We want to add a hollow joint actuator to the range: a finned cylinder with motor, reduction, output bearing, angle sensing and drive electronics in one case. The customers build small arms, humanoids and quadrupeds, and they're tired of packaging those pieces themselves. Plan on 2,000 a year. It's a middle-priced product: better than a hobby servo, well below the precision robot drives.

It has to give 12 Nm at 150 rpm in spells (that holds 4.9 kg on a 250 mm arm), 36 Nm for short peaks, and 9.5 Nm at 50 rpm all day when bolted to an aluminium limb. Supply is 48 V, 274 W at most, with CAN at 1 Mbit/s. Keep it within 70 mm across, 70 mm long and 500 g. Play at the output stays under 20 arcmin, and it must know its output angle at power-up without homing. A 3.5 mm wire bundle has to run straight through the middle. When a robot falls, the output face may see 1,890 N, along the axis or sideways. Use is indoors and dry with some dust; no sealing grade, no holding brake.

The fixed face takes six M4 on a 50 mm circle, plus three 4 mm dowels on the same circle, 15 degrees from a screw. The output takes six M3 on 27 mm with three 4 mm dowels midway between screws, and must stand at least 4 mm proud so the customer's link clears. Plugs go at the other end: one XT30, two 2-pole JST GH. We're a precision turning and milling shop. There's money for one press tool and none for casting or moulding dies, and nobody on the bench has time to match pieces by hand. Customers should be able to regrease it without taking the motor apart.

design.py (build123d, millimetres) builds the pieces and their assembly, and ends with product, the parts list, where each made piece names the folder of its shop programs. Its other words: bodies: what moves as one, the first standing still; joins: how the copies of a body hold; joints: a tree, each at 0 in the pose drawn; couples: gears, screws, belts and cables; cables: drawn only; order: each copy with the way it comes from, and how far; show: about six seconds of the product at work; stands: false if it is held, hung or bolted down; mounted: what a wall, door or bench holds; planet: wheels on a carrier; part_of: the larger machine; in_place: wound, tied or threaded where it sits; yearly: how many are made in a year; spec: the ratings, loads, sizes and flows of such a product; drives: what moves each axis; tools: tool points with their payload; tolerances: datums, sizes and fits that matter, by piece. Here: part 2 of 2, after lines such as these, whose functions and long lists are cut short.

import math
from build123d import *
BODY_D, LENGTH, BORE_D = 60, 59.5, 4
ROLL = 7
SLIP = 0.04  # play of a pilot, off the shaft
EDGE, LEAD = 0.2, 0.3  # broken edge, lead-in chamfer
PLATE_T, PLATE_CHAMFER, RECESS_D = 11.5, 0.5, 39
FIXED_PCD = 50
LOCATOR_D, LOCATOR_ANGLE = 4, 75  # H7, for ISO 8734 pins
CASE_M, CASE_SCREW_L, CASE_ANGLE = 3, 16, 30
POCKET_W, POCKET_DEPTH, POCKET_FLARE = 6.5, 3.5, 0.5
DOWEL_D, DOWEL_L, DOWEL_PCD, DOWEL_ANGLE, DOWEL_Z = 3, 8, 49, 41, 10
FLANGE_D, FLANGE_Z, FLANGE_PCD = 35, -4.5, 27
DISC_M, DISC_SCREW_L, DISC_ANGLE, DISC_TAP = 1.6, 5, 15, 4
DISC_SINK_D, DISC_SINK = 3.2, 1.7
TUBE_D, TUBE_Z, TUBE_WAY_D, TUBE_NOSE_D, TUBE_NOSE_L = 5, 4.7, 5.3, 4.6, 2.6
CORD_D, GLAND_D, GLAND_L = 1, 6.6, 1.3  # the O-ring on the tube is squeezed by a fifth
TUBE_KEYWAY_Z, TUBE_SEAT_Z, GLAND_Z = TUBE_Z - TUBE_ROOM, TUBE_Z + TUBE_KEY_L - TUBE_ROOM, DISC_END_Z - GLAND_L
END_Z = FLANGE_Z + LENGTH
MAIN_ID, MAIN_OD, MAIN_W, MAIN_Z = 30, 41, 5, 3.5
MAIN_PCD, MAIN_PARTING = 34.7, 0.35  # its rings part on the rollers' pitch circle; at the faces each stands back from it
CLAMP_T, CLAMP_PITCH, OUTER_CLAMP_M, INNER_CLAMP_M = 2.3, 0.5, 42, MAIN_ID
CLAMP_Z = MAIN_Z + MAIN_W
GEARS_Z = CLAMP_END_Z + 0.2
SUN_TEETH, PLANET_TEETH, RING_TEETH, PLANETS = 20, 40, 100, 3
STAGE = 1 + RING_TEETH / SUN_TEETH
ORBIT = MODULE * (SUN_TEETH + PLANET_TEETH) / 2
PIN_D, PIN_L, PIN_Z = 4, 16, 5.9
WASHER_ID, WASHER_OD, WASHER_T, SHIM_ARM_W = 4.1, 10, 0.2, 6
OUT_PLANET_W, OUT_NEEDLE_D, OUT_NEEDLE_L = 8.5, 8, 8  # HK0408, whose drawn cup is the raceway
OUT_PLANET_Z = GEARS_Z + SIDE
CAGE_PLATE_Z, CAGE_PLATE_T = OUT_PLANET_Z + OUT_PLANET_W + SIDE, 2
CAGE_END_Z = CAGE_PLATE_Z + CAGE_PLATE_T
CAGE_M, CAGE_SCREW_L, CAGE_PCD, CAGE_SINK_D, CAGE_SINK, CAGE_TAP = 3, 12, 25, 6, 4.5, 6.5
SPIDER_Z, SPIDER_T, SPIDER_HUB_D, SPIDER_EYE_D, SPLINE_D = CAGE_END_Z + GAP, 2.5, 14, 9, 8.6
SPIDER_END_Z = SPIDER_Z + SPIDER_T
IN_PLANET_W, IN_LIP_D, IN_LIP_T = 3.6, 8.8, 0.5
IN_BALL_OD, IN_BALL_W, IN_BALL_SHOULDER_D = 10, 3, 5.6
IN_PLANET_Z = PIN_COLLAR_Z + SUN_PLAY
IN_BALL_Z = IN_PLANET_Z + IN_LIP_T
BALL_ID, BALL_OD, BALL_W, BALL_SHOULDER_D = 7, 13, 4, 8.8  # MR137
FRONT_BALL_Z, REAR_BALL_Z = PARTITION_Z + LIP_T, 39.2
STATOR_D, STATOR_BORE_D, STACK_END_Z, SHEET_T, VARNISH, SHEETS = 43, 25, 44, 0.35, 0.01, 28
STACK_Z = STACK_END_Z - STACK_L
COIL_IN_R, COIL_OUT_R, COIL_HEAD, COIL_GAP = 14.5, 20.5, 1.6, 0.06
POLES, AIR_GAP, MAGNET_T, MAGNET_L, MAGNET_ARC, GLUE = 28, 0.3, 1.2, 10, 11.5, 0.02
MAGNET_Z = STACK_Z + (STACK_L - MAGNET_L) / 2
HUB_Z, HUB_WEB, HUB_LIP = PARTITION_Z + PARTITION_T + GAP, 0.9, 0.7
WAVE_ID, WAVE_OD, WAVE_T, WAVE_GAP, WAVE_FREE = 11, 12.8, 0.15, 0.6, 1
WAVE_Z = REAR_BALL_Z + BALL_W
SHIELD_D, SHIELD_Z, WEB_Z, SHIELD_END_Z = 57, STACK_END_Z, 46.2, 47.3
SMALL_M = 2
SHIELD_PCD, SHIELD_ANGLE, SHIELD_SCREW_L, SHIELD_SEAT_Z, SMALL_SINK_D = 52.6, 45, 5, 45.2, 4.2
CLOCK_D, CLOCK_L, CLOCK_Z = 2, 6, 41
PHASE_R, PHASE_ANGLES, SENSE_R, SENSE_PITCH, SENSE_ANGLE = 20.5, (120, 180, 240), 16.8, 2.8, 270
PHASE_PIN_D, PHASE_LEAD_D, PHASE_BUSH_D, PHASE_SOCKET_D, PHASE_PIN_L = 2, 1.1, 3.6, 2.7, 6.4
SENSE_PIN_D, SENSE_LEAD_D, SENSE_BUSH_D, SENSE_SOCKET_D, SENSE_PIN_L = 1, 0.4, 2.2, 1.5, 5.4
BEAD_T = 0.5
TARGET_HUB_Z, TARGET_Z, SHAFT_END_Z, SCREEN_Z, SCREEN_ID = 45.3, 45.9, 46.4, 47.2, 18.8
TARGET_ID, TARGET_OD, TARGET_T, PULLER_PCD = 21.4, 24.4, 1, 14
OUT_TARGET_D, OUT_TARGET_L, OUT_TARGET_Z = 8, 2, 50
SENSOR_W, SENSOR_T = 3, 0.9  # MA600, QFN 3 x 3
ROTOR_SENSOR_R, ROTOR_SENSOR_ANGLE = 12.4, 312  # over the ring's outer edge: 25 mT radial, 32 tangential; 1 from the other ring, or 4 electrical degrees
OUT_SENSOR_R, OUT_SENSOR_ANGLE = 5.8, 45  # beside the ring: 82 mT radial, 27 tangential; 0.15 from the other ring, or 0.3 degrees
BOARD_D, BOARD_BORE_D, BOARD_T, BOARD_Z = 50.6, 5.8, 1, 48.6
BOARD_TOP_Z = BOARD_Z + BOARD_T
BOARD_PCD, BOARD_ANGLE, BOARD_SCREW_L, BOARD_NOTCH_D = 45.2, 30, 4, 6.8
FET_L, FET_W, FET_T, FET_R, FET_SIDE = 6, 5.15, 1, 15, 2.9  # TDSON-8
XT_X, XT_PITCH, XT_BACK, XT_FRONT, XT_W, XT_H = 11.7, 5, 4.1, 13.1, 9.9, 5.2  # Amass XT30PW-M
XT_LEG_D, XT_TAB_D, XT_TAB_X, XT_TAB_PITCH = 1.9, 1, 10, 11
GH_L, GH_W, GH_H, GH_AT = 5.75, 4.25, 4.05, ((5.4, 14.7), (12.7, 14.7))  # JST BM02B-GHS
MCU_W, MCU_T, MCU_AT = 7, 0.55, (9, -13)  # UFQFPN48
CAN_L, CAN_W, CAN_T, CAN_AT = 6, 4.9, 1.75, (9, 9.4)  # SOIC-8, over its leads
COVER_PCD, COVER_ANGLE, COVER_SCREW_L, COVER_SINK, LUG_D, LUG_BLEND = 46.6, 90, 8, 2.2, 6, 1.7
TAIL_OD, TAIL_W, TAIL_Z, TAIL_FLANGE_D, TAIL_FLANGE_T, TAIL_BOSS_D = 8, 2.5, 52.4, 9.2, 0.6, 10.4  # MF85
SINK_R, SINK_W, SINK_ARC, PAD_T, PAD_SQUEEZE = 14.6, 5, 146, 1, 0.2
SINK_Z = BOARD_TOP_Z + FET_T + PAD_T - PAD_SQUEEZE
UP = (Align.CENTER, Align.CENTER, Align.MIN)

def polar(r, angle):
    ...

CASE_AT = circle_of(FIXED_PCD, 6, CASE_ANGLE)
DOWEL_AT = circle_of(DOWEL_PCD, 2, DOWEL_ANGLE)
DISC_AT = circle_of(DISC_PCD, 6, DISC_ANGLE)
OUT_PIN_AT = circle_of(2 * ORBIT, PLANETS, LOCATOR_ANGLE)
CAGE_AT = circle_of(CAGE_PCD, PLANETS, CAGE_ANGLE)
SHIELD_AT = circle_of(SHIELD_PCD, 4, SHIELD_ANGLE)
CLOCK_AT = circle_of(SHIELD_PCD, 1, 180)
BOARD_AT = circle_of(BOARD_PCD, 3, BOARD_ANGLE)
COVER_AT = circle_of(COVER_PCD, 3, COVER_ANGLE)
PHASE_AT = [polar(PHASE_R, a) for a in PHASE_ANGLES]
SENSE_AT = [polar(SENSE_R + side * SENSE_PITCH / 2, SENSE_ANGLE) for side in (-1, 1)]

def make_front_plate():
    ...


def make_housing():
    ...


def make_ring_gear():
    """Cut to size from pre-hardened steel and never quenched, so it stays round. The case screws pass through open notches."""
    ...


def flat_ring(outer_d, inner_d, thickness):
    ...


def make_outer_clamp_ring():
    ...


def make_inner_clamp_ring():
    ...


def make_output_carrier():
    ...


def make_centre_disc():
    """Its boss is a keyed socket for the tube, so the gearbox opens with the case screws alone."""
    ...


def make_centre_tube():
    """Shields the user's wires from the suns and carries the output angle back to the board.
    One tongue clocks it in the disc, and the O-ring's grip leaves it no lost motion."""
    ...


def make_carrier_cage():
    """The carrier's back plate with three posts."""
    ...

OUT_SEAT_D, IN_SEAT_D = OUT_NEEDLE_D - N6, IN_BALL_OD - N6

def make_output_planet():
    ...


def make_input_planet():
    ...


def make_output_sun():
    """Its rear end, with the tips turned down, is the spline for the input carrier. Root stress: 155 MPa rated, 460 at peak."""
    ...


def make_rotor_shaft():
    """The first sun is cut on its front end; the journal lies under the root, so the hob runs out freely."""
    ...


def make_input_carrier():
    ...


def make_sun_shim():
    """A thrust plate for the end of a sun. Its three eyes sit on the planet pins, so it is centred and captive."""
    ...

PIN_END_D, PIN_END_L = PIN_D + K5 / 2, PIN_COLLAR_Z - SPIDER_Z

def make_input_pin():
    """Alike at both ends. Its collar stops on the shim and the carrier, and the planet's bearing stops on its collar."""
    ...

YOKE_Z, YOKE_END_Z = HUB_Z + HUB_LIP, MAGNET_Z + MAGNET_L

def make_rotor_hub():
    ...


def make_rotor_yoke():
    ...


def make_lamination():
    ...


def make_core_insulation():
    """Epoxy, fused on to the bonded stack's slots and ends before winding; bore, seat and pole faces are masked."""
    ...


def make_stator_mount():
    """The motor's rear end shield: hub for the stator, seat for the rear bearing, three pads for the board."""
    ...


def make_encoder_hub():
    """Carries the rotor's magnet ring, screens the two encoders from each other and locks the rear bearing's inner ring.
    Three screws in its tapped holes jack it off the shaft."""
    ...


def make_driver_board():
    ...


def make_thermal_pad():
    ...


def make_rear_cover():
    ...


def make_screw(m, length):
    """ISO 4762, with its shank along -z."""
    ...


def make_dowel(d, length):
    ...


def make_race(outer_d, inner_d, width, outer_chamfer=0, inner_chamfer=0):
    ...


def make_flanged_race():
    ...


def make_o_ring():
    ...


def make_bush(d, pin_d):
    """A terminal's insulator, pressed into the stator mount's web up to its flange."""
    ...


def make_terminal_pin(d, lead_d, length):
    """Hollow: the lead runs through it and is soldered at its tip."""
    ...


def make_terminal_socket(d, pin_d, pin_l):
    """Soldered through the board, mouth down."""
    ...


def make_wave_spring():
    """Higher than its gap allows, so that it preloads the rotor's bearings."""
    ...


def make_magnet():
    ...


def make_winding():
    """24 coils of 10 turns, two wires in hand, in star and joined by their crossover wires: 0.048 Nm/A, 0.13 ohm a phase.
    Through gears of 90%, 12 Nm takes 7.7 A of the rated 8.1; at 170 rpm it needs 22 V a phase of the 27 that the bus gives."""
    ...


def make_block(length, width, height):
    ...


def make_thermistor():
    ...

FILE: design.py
def make_power_socket():
    """XT30PW-M, with its origin between its two legs on the board's face and its mouth toward +x."""
    leg_r, middle, clipped = XT_LEG_D / 2 - 0.05, XT_H / 2, BOARD_T + 0.4
    with BuildPart() as socket:
        with BuildSketch(Plane.YZ.offset(XT_BACK)):
            with Locations((0, middle)):
                RectangleRounded(XT_W, XT_H, 1)
        extrude(amount=XT_FRONT - XT_BACK)
        with BuildSketch(Plane.YZ.offset(XT_FRONT)):
            with Locations((0, middle)):
                RectangleRounded(XT_W - 1.2, XT_H - 1.2, 0.8)
        extrude(amount=-6, mode=Mode.SUBTRACT)
        for side in (-1, 1):
            with Locations((-1, side * XT_PITCH / 2, middle)):
                Cylinder(1, XT_FRONT, rotation=(0, 90, 0), align=UP)
            with Locations((0, side * XT_PITCH / 2, -clipped)):
                Cylinder(leg_r, clipped + middle, align=UP)
            with Locations((XT_TAB_X, side * (XT_TAB_PITCH / 2 - 0.1), 0)):
                Box(2, 1.2, 2, align=UP)
            with Locations((XT_TAB_X, side * XT_TAB_PITCH / 2, -clipped)):
                Cylinder(XT_TAB_D / 2 - 0.05, clipped, align=UP)
    return socket.part


def make_can_socket():
    with BuildPart() as socket:
        with BuildSketch():
            RectangleRounded(GH_L, GH_W, 0.6)
        extrude(amount=GH_H)
        with Locations((0, 0, 1)):
            Box(GH_L - 1.4, GH_W - 1.4, GH_H, align=UP, mode=Mode.SUBTRACT)
        with GridLocations(1.25, 0, 2, 1):
            Box(0.25, 0.6, GH_H - 1, align=UP)
    return socket.part


# ================================================================ Places

AXIS = Location((0, 0, BODY_D / 2), (-90, 0, 0)) * Rot(0, 0, ROLL)


def at(z, place=(0, 0), turn=0):
    return AXIS * Pos(*place, z) * Rot(0, 0, turn)


def head_forward(z, place):
    return at(z, place) * Rot(180, 0, 0)


def planet_at(z, angle):
    """A planet that has rolled inside the ring to this angle of its carrier."""
    return at(z, polar(ORBIT, angle), angle * (1 - RING_TEETH / PLANET_TEETH))


def sun_turn(carrier_angle):
    return (180 / SUN_TEETH + STAGE * carrier_angle) % (360 / SUN_TEETH)


def point(z, place=(0, 0)):
    return [round(v, 3) for v in at(z, place).position]


OUT_ANGLES = [LOCATOR_ANGLE + k * 360 / PLANETS for k in range(PLANETS)]
FIRST_ANGLE = sun_turn(LOCATOR_ANGLE)
IN_ANGLES = [FIRST_ANGLE + k * 360 / PLANETS for k in range(PLANETS)]
IN_PIN_AT = [polar(ORBIT, a) for a in IN_ANGLES]

if __name__ == "__main__":
    lamination, magnet = make_lamination(), make_magnet()
    output_planet, input_planet, input_pin = make_output_planet(), make_input_planet(), make_input_pin()
    washer, shim = flat_ring(WASHER_OD, WASHER_ID, WASHER_T), make_sun_shim()
    ball_inner = make_race(BALL_SHOULDER_D, BALL_ID, BALL_W, inner_chamfer=0.15)
    ball_outer = make_race(BALL_OD, BALL_SHOULDER_D + 0.1, BALL_W, outer_chamfer=0.15)
    case_screw, cage_screw, disc_screw = make_screw(CASE_M, CASE_SCREW_L), make_screw(CAGE_M, CAGE_SCREW_L), make_screw(DISC_M, DISC_SCREW_L)
    mount_screw, board_screw, cover_screw = (make_screw(SMALL_M, length) for length in (SHIELD_SCREW_L, BOARD_SCREW_L, COVER_SCREW_L))
    output_pin, dowel = make_dowel(PIN_D, PIN_L), make_dowel(DOWEL_D, DOWEL_L)
    output_needles = make_race(OUT_NEEDLE_D, PIN_D + 0.03, OUT_NEEDLE_L, EDGE, EDGE)
    planet_inner = make_race(IN_BALL_SHOULDER_D, PIN_D, IN_BALL_W, inner_chamfer=0.15)
    planet_outer = make_race(IN_BALL_OD, IN_BALL_SHOULDER_D + 0.1, IN_BALL_W, outer_chamfer=0.15)
    phase_bush, sense_bush = make_bush(PHASE_BUSH_D, PHASE_PIN_D), make_bush(SENSE_BUSH_D, SENSE_PIN_D)
    phase_pin, sense_pin = make_terminal_pin(PHASE_PIN_D, PHASE_LEAD_D, PHASE_PIN_L), make_terminal_pin(SENSE_PIN_D, SENSE_LEAD_D, SENSE_PIN_L)
    phase_socket, sense_socket = make_terminal_socket(PHASE_SOCKET_D, PHASE_PIN_D, PHASE_PIN_L), make_terminal_socket(SENSE_SOCKET_D, SENSE_PIN_D, SENSE_PIN_L)
    mosfet, sensor, can_socket = make_block(FET_L, FET_W, FET_T), make_block(SENSOR_W, SENSOR_W, SENSOR_T), make_can_socket()
    assembly = Compound(children=[
        at(PLATE_T) * make_housing(),  # Finned housing-1
        at(0) * make_front_plate(),  # Front plate-1
        at(GEARS_Z) * make_ring_gear(),  # Ring gear-1
        at(CLAMP_Z) * make_outer_clamp_ring(),  # Outer clamp ring-1
        at(MAIN_Z) * make_race(MAIN_OD, MAIN_PCD + 0.1, MAIN_W, outer_chamfer=EDGE, inner_chamfer=MAIN_PARTING),  # Main bearing outer ring-1
        *[at(DOWEL_Z, p) * dowel for p in DOWEL_AT],  # Case dowel
        *[head_forward(POCKET_DEPTH, p) * case_screw for p in CASE_AT],  # Case screw
        at(FLANGE_Z) * make_output_carrier(),  # Output carrier-1
        at(MAIN_Z) * make_race(MAIN_PCD, MAIN_ID, MAIN_W, outer_chamfer=MAIN_PARTING, inner_chamfer=EDGE),  # Main bearing inner ring-1
        at(CLAMP_Z) * make_inner_clamp_ring(),  # Inner clamp ring-1
        at(GEARS_Z) * make_carrier_cage(),  # Carrier cage-1
        *[at(CAGE_END_Z - CAGE_SINK, p) * cage_screw for p in CAGE_AT],  # Cage screw
        *[at(PIN_Z, p) * output_pin for p in OUT_PIN_AT],  # Output pin
        *[planet_at(OUT_PLANET_Z, a) * output_planet for a in OUT_ANGLES],  # Output planet
        *[at(OUT_PLANET_Z + (OUT_PLANET_W - OUT_NEEDLE_L) / 2, p) * output_needles for p in OUT_PIN_AT],  # Output needles
        *[at(CAGE_PLATE_Z - WASHER_T, p) * washer for p in OUT_PIN_AT],  # Thrust washer
        at(FLANGE_Z) * make_centre_disc(),  # Centre disc-1
        *[head_forward(FLANGE_Z + DISC_SINK, p) * disc_screw for p in DISC_AT],  # Disc screw
        at(GLAND_Z + GLAND_L / 2) * make_o_ring(),  # Tube seal-1
        at(TUBE_Z) * make_centre_tube(),  # Centre tube-1
        at(OUT_PLANET_Z, turn=FIRST_ANGLE) * make_output_sun(),  # Output sun-1
        at(SPIDER_Z, turn=FIRST_ANGLE) * make_input_carrier(),  # Input carrier-1
        *[at(z, turn=a) * shim for z, a in ((GEARS_Z, LOCATOR_ANGLE), (SPIDER_END_Z, FIRST_ANGLE))],  # Sun shim
        *[at(SPIDER_Z, p) * input_pin for p in IN_PIN_AT],  # Input pin
        *[planet_at(IN_PLANET_Z, a) * input_planet for a in IN_ANGLES],  # Input planet
        *[at(IN_BALL_Z, p) * planet_inner for p in IN_PIN_AT],  # Planet bearing inner ring
        *[at(IN_BALL_Z, p) * planet_outer for p in IN_PIN_AT],  # Planet bearing outer ring
        at(IN_PLANET_Z, turn=sun_turn(FIRST_ANGLE)) * make_rotor_shaft(),  # Rotor shaft-1
        at(HUB_Z) * make_rotor_hub(),  # Rotor hub-1
        at(YOKE_Z) * make_rotor_yoke(),  # Rotor yoke-1
        *[at(MAGNET_Z, turn=k * 360 / POLES) * magnet for k in range(POLES)],  # Magnet
        *[at(z) * ball_inner for z in (FRONT_BALL_Z, REAR_BALL_Z)],  # Rotor bearing inner ring
        *[at(z) * ball_outer for z in (FRONT_BALL_Z, REAR_BALL_Z)],  # Rotor bearing outer ring
        at(WAVE_Z) * make_wave_spring(),  # Wave spring-1
        at(STACK_Z) * make_stator_mount(),  # Stator mount-1
        *[at(STACK_Z + k * (SHEET_T + VARNISH)) * lamination for k in range(SHEETS)],  # Lamination
        at(STACK_Z) * make_core_insulation(),  # Core insulation-1
        at(STACK_Z) * make_winding(),  # Winding-1
        at(STACK_END_Z + COIL_HEAD, polar(SENSE_R, SENSE_ANGLE), SENSE_ANGLE) * make_thermistor(),  # Thermistor-1
        *[at(WEB_Z, p) * phase_bush for p in PHASE_AT],  # Phase bush
        *[at(WEB_Z, p) * phase_pin for p in PHASE_AT],  # Phase pin
        *[at(WEB_Z, p) * sense_bush for p in SENSE_AT],  # Sensor bush
        *[at(WEB_Z, p) * sense_pin for p in SENSE_AT],  # Sensor pin
        at(CLOCK_Z, CLOCK_AT[0]) * make_dowel(CLOCK_D, CLOCK_L),  # Mount dowel-1
        *[at(SHIELD_SEAT_Z, p) * mount_screw for p in SHIELD_AT],  # Mount screw
        at(WAVE_Z) * make_encoder_hub(),  # Encoder hub-1
        at(TARGET_Z) * flat_ring(TARGET_OD, TARGET_ID, TARGET_T),  # Rotor encoder ring-1
        at(OUT_TARGET_Z) * flat_ring(OUT_TARGET_D, TUBE_D + SLIP, OUT_TARGET_L),  # Output encoder ring-1
        at(BOARD_Z) * make_driver_board(),  # Driver board-1
        *[at(BOARD_TOP_Z, p) * board_screw for p in BOARD_AT],  # Board screw
        *[at(BOARD_TOP_Z, turn=a) * Pos(FET_R, side * FET_SIDE) * mosfet for a in PHASE_ANGLES for side in (1, -1)],  # MOSFET
        at(BOARD_Z - SENSOR_T, polar(ROTOR_SENSOR_R, ROTOR_SENSOR_ANGLE), ROTOR_SENSOR_ANGLE) * sensor,  # Angle sensor-1
        at(BOARD_TOP_Z, polar(OUT_SENSOR_R, OUT_SENSOR_ANGLE), OUT_SENSOR_ANGLE) * sensor,  # Angle sensor-2
        at(BOARD_TOP_Z, (XT_X, 0)) * make_power_socket(),  # Power socket-1
        *[at(BOARD_TOP_Z, p) * can_socket for p in GH_AT],  # CAN socket
        at(BOARD_TOP_Z, MCU_AT) * make_block(MCU_W, MCU_W, MCU_T),  # Controller-1
        at(BOARD_TOP_Z, CAN_AT) * make_block(CAN_L, CAN_W, CAN_T),  # CAN transceiver-1
        *[at(BOARD_Z, p) * phase_socket for p in PHASE_AT],  # Phase socket
        *[at(BOARD_Z, p) * sense_socket for p in SENSE_AT],  # Sensor socket
        at(SINK_Z - PAD_T) * make_thermal_pad(),  # Thermal pad-1
        at(TAIL_Z) * make_race(TUBE_D + 1.2, TUBE_D, TAIL_W, inner_chamfer=0.1),  # Tube bearing inner ring-1
        at(TAIL_Z) * make_flanged_race(),  # Tube bearing outer ring-1
        at(SHIELD_END_Z) * make_rear_cover(),  # Rear cover-1
        *[at(END_Z - COVER_SINK, p) * cover_screw for p in COVER_AT],  # Cover screw
    ])


# ================================================================ Product

def copies(name, last, first=1):
    return [f"{name}-{k}" for k in range(first, last + 1)]


def made(name, material, finish, **more):
    return {name: {"folder": name.lower().replace(" ", "_"), "material": material, "finish": finish, **more}}


def bought(name, what, finish, **more):
    return {name: {"bought": what, "finish": finish, **more}}


def put(names, way, travel=20):
    return {"put": [names] if isinstance(names, str) else names, "from": way, "travel": travel}


def lead(d, finish, place, start_z, pin_l):
    return {"d": d, "finish": finish, "through": [["case", point(z, place), REAR] for z in (start_z, WEB_Z + pin_l)]}


def clamp_thread(male, m, start):
    return [{"male": male, "d": m, "pitch": CLAMP_PITCH, "from": [0, 0, start], "to": [0, 0, start + CLAMP_T]}]


FRONT, REAR = [0, -1, 0], [0, 1, 0]
BLACK, GREY = "#303033 anodised aluminium", "#6f6d75 anodised aluminium"
MAIN_BEARING = "crossed roller bearing CRBT305A 30x41x5"
ROTOR_BEARING, TUBE_BEARING = "ball bearing MR137-2RS 7x13x4", "flanged ball bearing MF85ZZ 5x8x2.5"
PLANET_BEARING = "ball bearing MR104 MC5 4x10x3"  # both rings are pressed, so it has the wide radial play of class MC5, 0.013 to 0.02
PHASE_TERMINAL, SENSE_TERMINAL = "PTFE feed-through terminal, hollow 2 mm pin, 30 A peak", "PTFE feed-through terminal, hollow 1 mm pin"
TRIO = range(1, PLANETS + 1)
TERMINALS = [(kind, k + 1) for kind, places in (("Phase", PHASE_AT), ("Sensor", SENSE_AT)) for k in range(len(places))]
SOCKETS = ["Power socket-1", *copies("CAN socket", 2), *copies("Phase socket", 3), *copies("Sensor socket", 2)]
CHIPS = [*copies("MOSFET", 6), "Controller-1", "CAN transceiver-1"]

product = {
    "name": "Hollow-bore planetary joint actuator, 60 mm, 36:1",
    "yearly": 2000,
    "pieces": {
        **made("Finned housing", "aluminium 6061-T6", GREY),
        **made("Front plate", "aluminium 6061-T6", BLACK, threads=clamp_thread(False, OUTER_CLAMP_M, CLAMP_Z)),
        **made("Ring gear", "alloy steel 42CrMo4", "steel"),
        **made("Outer clamp ring", "aluminium 7075-T6", "aluminium", threads=clamp_thread(True, OUTER_CLAMP_M, 0)),
        **made("Inner clamp ring", "aluminium 7075-T6", "aluminium", threads=clamp_thread(False, INNER_CLAMP_M, 0)),
        **made("Output carrier", "aluminium 7075-T6", BLACK, threads=clamp_thread(True, INNER_CLAMP_M, CLAMP_Z - FLANGE_Z)),
        **made("Carrier cage", "aluminium 7075-T6", "aluminium"),
        **made("Centre disc", "aluminium 6061-T6", BLACK),
        **made("Centre tube", "stainless steel 304", "#1c1c1e blackened steel"),
        **made("Output planet", "case-hardening steel 16MnCr5", "steel"),
        **made("Output sun", "case-hardening steel 16MnCr5", "steel"),
        **made("Input carrier", "alloy steel 42CrMo4", "steel"),
        **made("Sun shim", "spring steel", "steel"),
        **made("Input pin", "bearing steel 100Cr6", "steel"),
        **made("Input planet", "case-hardening steel 16MnCr5", "steel"),
        **made("Rotor shaft", "case-hardening steel 16MnCr5", "steel"),
        **made("Rotor hub", "aluminium 7075-T6", "aluminium"),
        **made("Rotor yoke", "mild steel S235", "blackened steel"),
        **made("Lamination", "electrical steel M270-35A", "steel"),
        **made("Stator mount", "aluminium 6061-T6", BLACK),
        **made("Encoder hub", "free-cutting steel 11SMnPb30", "blackened steel"),
        **made("Driver board", "FR4", "green"),
        **made("Thermal pad", "silicone", "#8fb4d8 plastic"),  # a ceramic-filled gap filler of 6 W/mK
        **made("Rear cover", "aluminium 6061-T6", BLACK),
        **bought("Main bearing outer ring", MAIN_BEARING, "steel", material="bearing steel 100Cr6", grams=11),
        **bought("Main bearing inner ring", MAIN_BEARING, "steel", material="bearing steel 100Cr6", grams=10),
        **bought("Rotor bearing outer ring", ROTOR_BEARING, "steel", material="bearing steel 100Cr6", grams=1.4),
        **bought("Rotor bearing inner ring", ROTOR_BEARING, "steel", material="bearing steel 100Cr6", grams=0.6),
        **bought("Tube bearing outer ring", TUBE_BEARING, "steel", material="bearing steel 100Cr6", grams=0.25),
        **bought("Tube bearing inner ring", TUBE_BEARING, "steel", material="bearing steel 100Cr6", grams=0.15),
        **bought("Planet bearing outer ring", PLANET_BEARING, "steel", material="bearing steel 100Cr6", grams=0.65),
        **bought("Planet bearing inner ring", PLANET_BEARING, "steel", material="bearing steel 100Cr6", grams=0.3),
        **bought("Output needles", "drawn cup needle roller bearing HK0408 4x8x8", "steel", material="bearing steel 100Cr6", grams=1.6),
        **bought("Output pin", "dowel pin 4 h6 x 16, hardened 60 HRC and ground", "steel", material="bearing steel 100Cr6", grams=1.6),
        **bought("Thrust washer", "hardened thrust washer 4x10x0.2", "steel", material="spring steel", grams=0.1),
        **bought("Tube seal", f"ORING {TUBE_D}x{CORD_D}", "black rubber", material="rubber NBR"),
        **bought("Wave spring", f"wave spring washer 11x12.8x0.15, free height {WAVE_FREE}, three waves, 6 N at {WAVE_GAP}", "steel", material="spring steel", grams=0.04, flexible=True),
        **bought("Magnet", "NdFeB N45SH arc magnet 10x4.5x1.2", "nickel", material="NdFeB", grams=0.4),
        **bought("Core insulation", "epoxy resin coat for stator cores, class F, 0.15 thick", "#3f8f5f plastic", material="epoxy resin", grams=1.2),
        **bought("Winding", "enamelled copper wire 2 x 0.45, class F, as brushless motor stator winding 48 V 8.1 A, 30 A peak", "copper", material="copper", grams=20),
        **bought("Thermistor", "NTC thermistor 10k, thin film", "black plastic", material="epoxy", grams=0.02),
        **bought("Phase bush", PHASE_TERMINAL, "white plastic", material="PTFE", grams=0.03),
        **bought("Phase pin", PHASE_TERMINAL, "gold", material="brass", grams=0.12),
        **bought("Sensor bush", SENSE_TERMINAL, "white plastic", material="PTFE", grams=0.01),
        **bought("Sensor pin", SENSE_TERMINAL, "gold", material="brass", grams=0.03),
        **bought("Phase socket", "solder-in socket connector for a 2 mm pin, 18 A, 30 A peak", "gold", material="brass", grams=0.1),
        **bought("Sensor socket", "solder-in socket connector for a 1 mm pin", "gold", material="brass", grams=0.03),
        **bought("Rotor encoder ring", "encoder magnet ring 24.4x21.4x1, bonded NdFeB 0.65 T, 14 poles on its face", "black plastic", material="NdFeB", grams=0.65),
        **bought("Output encoder ring", "encoder magnet ring 8x5x2, N42SH, two poles", "nickel", material="NdFeB", grams=0.45),
        **bought("Angle sensor", "MA600 magnetic angle encoder chip 3.3 V, 12 kHz bandwidth, 10 to 150 mT", "black plastic", material="epoxy", grams=0.03),
        **bought("MOSFET", "BSC040N10NS5 MOSFET 100 V 100 A, 4 milliohm", "black plastic", material="epoxy", grams=0.1),
        **bought("Controller", "STM32G431CBU6 microcontroller 3.3 V, with CAN port", "black plastic", material="epoxy", grams=0.08),
        **bought("CAN transceiver", "SN65HVD230 CAN transceiver 3.3 V, 1 Mbit/s", "black plastic", material="epoxy", grams=0.07),
        **bought("Power socket", "XT30PW-M connector 15 A, 30 A peak", "#e0b020 plastic", material="PA6", grams=1.2),
        **bought("CAN socket", "JST BM02B-GHS-TBT connector, 2 poles", "#e8e2d0 plastic", material="PA6", grams=0.1),
        **bought("Case dowel", f"ISO2338 {DOWEL_D}x{DOWEL_L}", "steel"),
        **bought("Mount dowel", f"ISO2338 {CLOCK_D}x{CLOCK_L}", "steel"),
        # all threads go together with medium threadlocker: clamp rings 12 Nm, case 1.2 Nm, cage (12.9) 1.8 Nm, M2 0.3 Nm, M1.6 0.15 Nm
        **bought("Case screw", f"ISO4762 M{CASE_M}x{CASE_SCREW_L}", "stainless steel"),
        **bought("Cage screw", f"ISO4762 M{CAGE_M}x{CAGE_SCREW_L}", "blackened steel"),
        **bought("Disc screw", f"ISO4762 M{DISC_M}x{DISC_SCREW_L}", "stainless steel"),
        **bought("Mount screw", f"ISO4762 M{SMALL_M}x{SHIELD_SCREW_L}", "stainless steel"),
        **bought("Board screw", f"ISO4762 M{SMALL_M}x{BOARD_SCREW_L}", "stainless steel"),
        **bought("Cover screw", f"ISO4762 M{SMALL_M}x{COVER_SCREW_L}", "stainless steel"),
    },
    "bodies": {
        "case": ["Finned housing-1"],
        "output": ["Output carrier-1", "Main bearing inner ring-1", "Inner clamp ring-1", "Carrier cage-1", *copies("Cage screw", 3), *copies("Output pin", 3),
                   *copies("Thrust washer", 3), "Centre disc-1", *copies("Disc screw", 6), "Tube seal-1", "Centre tube-1", "Sun shim-1", "Output encoder ring-1", "Tube bearing inner ring-1"],
        "first carrier": ["Input carrier-1", "Output sun-1", "Sun shim-2", *copies("Input pin", 3), *copies("Planet bearing inner ring", 3)],
        "rotor": ["Rotor shaft-1", "Rotor hub-1", "Rotor yoke-1", *copies("Magnet", POLES), *copies("Rotor bearing inner ring", 2), "Encoder hub-1", "Rotor encoder ring-1"],
        **{f"output planet {k}": [f"Output planet-{k}", f"Output needles-{k}"] for k in TRIO},
        **{f"input planet {k}": [f"Input planet-{k}", f"Planet bearing outer ring-{k}"] for k in TRIO},
    },
    "joins": [
        *[[c, "Finned housing-1", "press"] for c in copies("Case dowel", 2)],
        *[[c, "Finned housing-1", "glue"] for c in ("Mount dowel-1", "Rotor bearing outer ring-1")],
        *[[c, "Output carrier-1", "press"] for c in copies("Output pin", 3)],
        *[[c, "Input carrier-1", "press"] for c in (*copies("Input pin", 3), "Output sun-1")],
        *[[f"Output needles-{k}", f"Output planet-{k}", "press"] for k in TRIO],
        *[[f"Planet bearing outer ring-{k}", f"Input planet-{k}", "press"] for k in TRIO],
        *[[f"Planet bearing inner ring-{k}", f"Input pin-{k}", "press"] for k in TRIO],
        *[[c, "Rotor shaft-1", "press"] for c in (*copies("Rotor bearing inner ring", 2), "Rotor hub-1", "Encoder hub-1")],
        ["Rotor yoke-1", "Rotor hub-1", "glue"],
        *[[c, "Rotor yoke-1", "glue"] for c in copies("Magnet", POLES)],
        *[[f"Lamination-{k}", f"Lamination-{k + 1}", "glue"] for k in range(1, SHEETS)],
        [f"Lamination-{SHEETS}", "Stator mount-1", "glue"],  # the whole stack is keyed and bonded on the hub
        ["Core insulation-1", "Lamination-1", "glue"],  # fused on to the whole stack
        ["Winding-1", "Core insulation-1", "glue"],  # by its varnish
        *[[f"{kind} bush-{k}", other, "press"] for kind, k in TERMINALS for other in ("Stator mount-1", f"{kind} pin-{k}")],
        ["Thermistor-1", "Winding-1", "glue"],
        ["Rotor encoder ring-1", "Encoder hub-1", "glue"],
        ["Output encoder ring-1", "Centre tube-1", "glue"],
        ["Tube bearing inner ring-1", "Centre tube-1", "press"],
        ["Tube bearing outer ring-1", "Rear cover-1", "glue"],  # retaining compound
        ["Thermal pad-1", "Rear cover-1", "glue"],  # by its self-adhesive face
        *[[c, "Driver board-1", "solder"] for c in (*CHIPS, *copies("Angle sensor", 2), *SOCKETS)],
    ],
    "joints": [
        {"name": "output", "type": "hinge", "on": "case", "moves": "output", "at": point(MAIN_Z + MAIN_W / 2), "axis": FRONT},
        {"name": "first carrier", "type": "hinge", "on": "case", "moves": "first carrier", "at": point(SPIDER_Z), "axis": FRONT},
        {"name": "rotor", "type": "hinge", "on": "case", "moves": "rotor", "at": point(FRONT_BALL_Z + BALL_W / 2), "axis": FRONT},
        *[{"name": f"output planet {k}", "type": "hinge", "on": "output", "moves": f"output planet {k}", "at": point(OUT_PLANET_Z + OUT_PLANET_W / 2, OUT_PIN_AT[k - 1]), "axis": FRONT} for k in TRIO],
        *[{"name": f"input planet {k}", "type": "hinge", "on": "first carrier", "moves": f"input planet {k}", "at": point(IN_PLANET_Z + IN_PLANET_W / 2, IN_PIN_AT[k - 1]), "axis": FRONT} for k in TRIO],
    ],
    "couples": [
        *[{"follows": f"output planet {k}", "drive": "output", "ratio": -RING_TEETH / PLANET_TEETH, "between": [f"Output planet-{k}", "Ring gear-1"], "planet": True} for k in TRIO],
        {"follows": "first carrier", "drive": "output", "ratio": STAGE, "between": ["Output sun-1", "Output planet-1"], "planet": True},
        *[{"follows": f"input planet {k}", "drive": "first carrier", "ratio": -RING_TEETH / PLANET_TEETH, "between": [f"Input planet-{k}", "Ring gear-1"], "planet": True} for k in TRIO],
        {"follows": "rotor", "drive": "first carrier", "ratio": STAGE, "between": ["Rotor shaft-1", "Input planet-1"], "planet": True},
    ],
    # 12 Nm is rated at standstill and in spells at speed; the lasting duty is 9.5 Nm at 50 rpm, bolted to a limb that takes the heat
    "drives": [{"joint": "output", "by": ["Winding-1", "Rotor yoke-1"], "rated": 12, "peak": 36, "speed": 900, "brake": False}],
    "tools": [{"on": "Output carrier-1", "at": point(FLANGE_Z), "payload_kg": 4.9}],  # rated torque holds this on a 250 mm arm
    # Rails: 48 V, 5.7 A rated, from the robot's fused bus at the XT30 (15 A, 30 A peak); on the board 12 V, 120 mA for the gate drivers and 3.3 V, 120 mA for the logic.
    # A 600 W suppressor clamps the bus under the bridge's 100 V; the converters hang behind 100 ohm and a second one, under their 65 V.
    # Above 56 V a comparator opens the bridge; the motor's own 36 V at top speed can't charge the bus, so a cut supply takes no braking energy.
    # Motor: six 100 V MOSFETs, 8.1 A rated and 30 A peak a phase (3 W in the hottest), through three sockets and pins to the winding's ends.
    # Thermistors: the winding's by two sockets and pins, the bridge's on the board; either turns the current down. Both encoders: chips on the board, each on an SPI bus.
    # CAN: in and out at the two JST GH sockets. No brake, fan or stop button: the robot's contactor cuts the 48 V, and a bus timeout opens the bridge.
    "cables": [
        *[lead(PHASE_LEAD_D - 0.1, "copper", p, STACK_END_Z + COIL_HEAD, PHASE_PIN_L) for p in PHASE_AT],
        *[lead(SENSE_LEAD_D - 0.1, "white rubber", p, STACK_END_Z + COIL_HEAD + BEAD_T, SENSE_PIN_L) for p in SENSE_AT],
    ],
    "order": [
        put("Finned housing-1", FRONT),
        put(copies("Case dowel", 2), FRONT),
        put("Mount dowel-1", REAR),
        {"group": "rotor", "steps": [
            put("Rotor shaft-1", FRONT),
            put(["Rotor bearing inner ring-1", "Rotor bearing outer ring-1"], REAR),
            put("Rotor hub-1", REAR),
            put("Rotor yoke-1", REAR),
            put(copies("Magnet", POLES), REAR),
            put(["Rotor bearing inner ring-2", "Rotor bearing outer ring-2"], REAR)]},
        put("@rotor", REAR, 30),
        put("Wave spring-1", REAR),
        {"group": "stator", "steps": [
            {"group": "core", "steps": [
                *[put(c, REAR) for c in copies("Lamination", SHEETS)],
                {"put": ["Core insulation-1"], "in_place": "poured"},
                {"put": ["Winding-1"], "in_place": "wound"},
                put("Thermistor-1", REAR)]},
            put("@core", FRONT),
            put("Stator mount-1", REAR),
            # each terminal slides over its lead, which is soldered and trimmed at the pin's tip while the stator is on the bench
            *[put([f"{kind} bush-{k}", f"{kind} pin-{k}"], REAR) for kind, k in TERMINALS]]},
        put("@stator", REAR, 30),  # along a mandrel through the hollow rotor shaft, which keeps the core off the magnets
        put(copies("Mount screw", 4), REAR),
        put("Encoder hub-1", REAR),
        put("Rotor encoder ring-1", REAR),
        put("Ring gear-1", FRONT, 30),
        {"group": "first stage", "steps": [
            put("Input carrier-1", FRONT),
            put("Output sun-1", FRONT),
            put("Sun shim-2", REAR),
            put(copies("Input pin", 3), REAR),
            *[step for k in TRIO for step in (
                {"group": f"input planet {k}", "steps": [put(f"Input planet-{k}", FRONT), put([f"Planet bearing outer ring-{k}", f"Planet bearing inner ring-{k}"], REAR)]},
                put(f"@input planet {k}", REAR))]]},
        put("@first stage", FRONT, 30),

        {"group": "output stage", "steps": [
            put("Front plate-1", FRONT),
            put(["Main bearing outer ring-1", "Main bearing inner ring-1"], REAR),
            put("Outer clamp ring-1", REAR),
            put("Output carrier-1", FRONT),
            put("Inner clamp ring-1", REAR),
            put(copies("Output pin", 3), REAR),
            put("Sun shim-1", REAR),
            *[step for k in TRIO for step in (
                {"group": f"output planet {k}", "steps": [put(f"Output planet-{k}", FRONT), put(f"Output needles-{k}", REAR)]},
                put(f"@output planet {k}", REAR))],
            put(copies("Thrust washer", 3), REAR),
            put("Carrier cage-1", REAR),
            put(copies("Cage screw", 3), REAR)]},
        put("@output stage", FRONT, 30),  # turned to and fro until the teeth mesh
        put(copies("Case screw", 6), FRONT, 25),
        {"group": "disc", "steps": [put("Centre disc-1", FRONT), put("Tube seal-1", REAR)]},
        put("@disc", FRONT, 25),
        put(copies("Disc screw", 6), FRONT),
        {"group": "driver", "steps": [
            put("Driver board-1", REAR),
            put("Angle sensor-1", FRONT),
            put([*CHIPS, "Angle sensor-2", *SOCKETS], REAR)]},
        put("@driver", REAR),
        put(copies("Board screw", 3), REAR),
        {"group": "cover", "steps": [
            put("Rear cover-1", REAR),
            put("Thermal pad-1", FRONT),
            {"group": "tube", "steps": [put("Centre tube-1", FRONT), put("Output encoder ring-1", REAR), put(["Tube bearing inner ring-1", "Tube bearing outer ring-1"], REAR)]},
            put("@tube", FRONT)]},
        put("@cover", REAR, 60),  # a mandrel in the bore turns the tube until its tongue enters the keyway
        put(copies("Cover screw", 3), REAR),
    ],
    "show": [{"move": {"output": 90}, "seconds": 1.2}, {"move": {"output": -90}, "seconds": 1.6}, {"move": {"output": 360}, "seconds": 3.2}],
    "stands": False,
    "mounted": ["Front plate-1"],
    "part_of": "robot limb",
    "tolerances": {
        # the needle cup's seat is 8 N6, which sets its play on the pin
        "Output planet": {"features": [{"at": [0, 0, OUT_PLANET_W / 2], "d": OUT_SEAT_D, "size": "JS6"}]},
        # the ball bearing's seat is 10 N6, which grips the ring under its turning load and sets the play that is left
        "Input planet": {"features": [{"at": [0, 0, IN_PLANET_W / 2], "d": IN_SEAT_D, "size": "JS6"}]},
        # both ends are 4 k5: their grip is what keeps the planet on its carrier
        "Input pin": {"features": [{"at": [PIN_END_D / 2, 0, z], "size": "js5"} for z in (PIN_END_L / 2, IN_BALL_Z - SPIDER_Z + PIN_END_L / 2)]},
    },
    "spec": {
        "size": [BODY_D, LENGTH, BODY_D], "grams": 414, "volts": 48, "watts": 274,
        "mates": [["Front plate-1", f"PCD {FIXED_PCD}"], ["Output carrier-1", f"PCD {FLANGE_PCD}"]],
        "loads": [{"joint": "output", "newton_metres": 36},
                  {"on": "Output carrier-1", "newtons": 1890, "way": FRONT, "at": point(FLANGE_Z)},
                  {"on": "Output carrier-1", "newtons": 1890, "way": [0, 0, -1], "at": point(FLANGE_Z)}],
    },
}
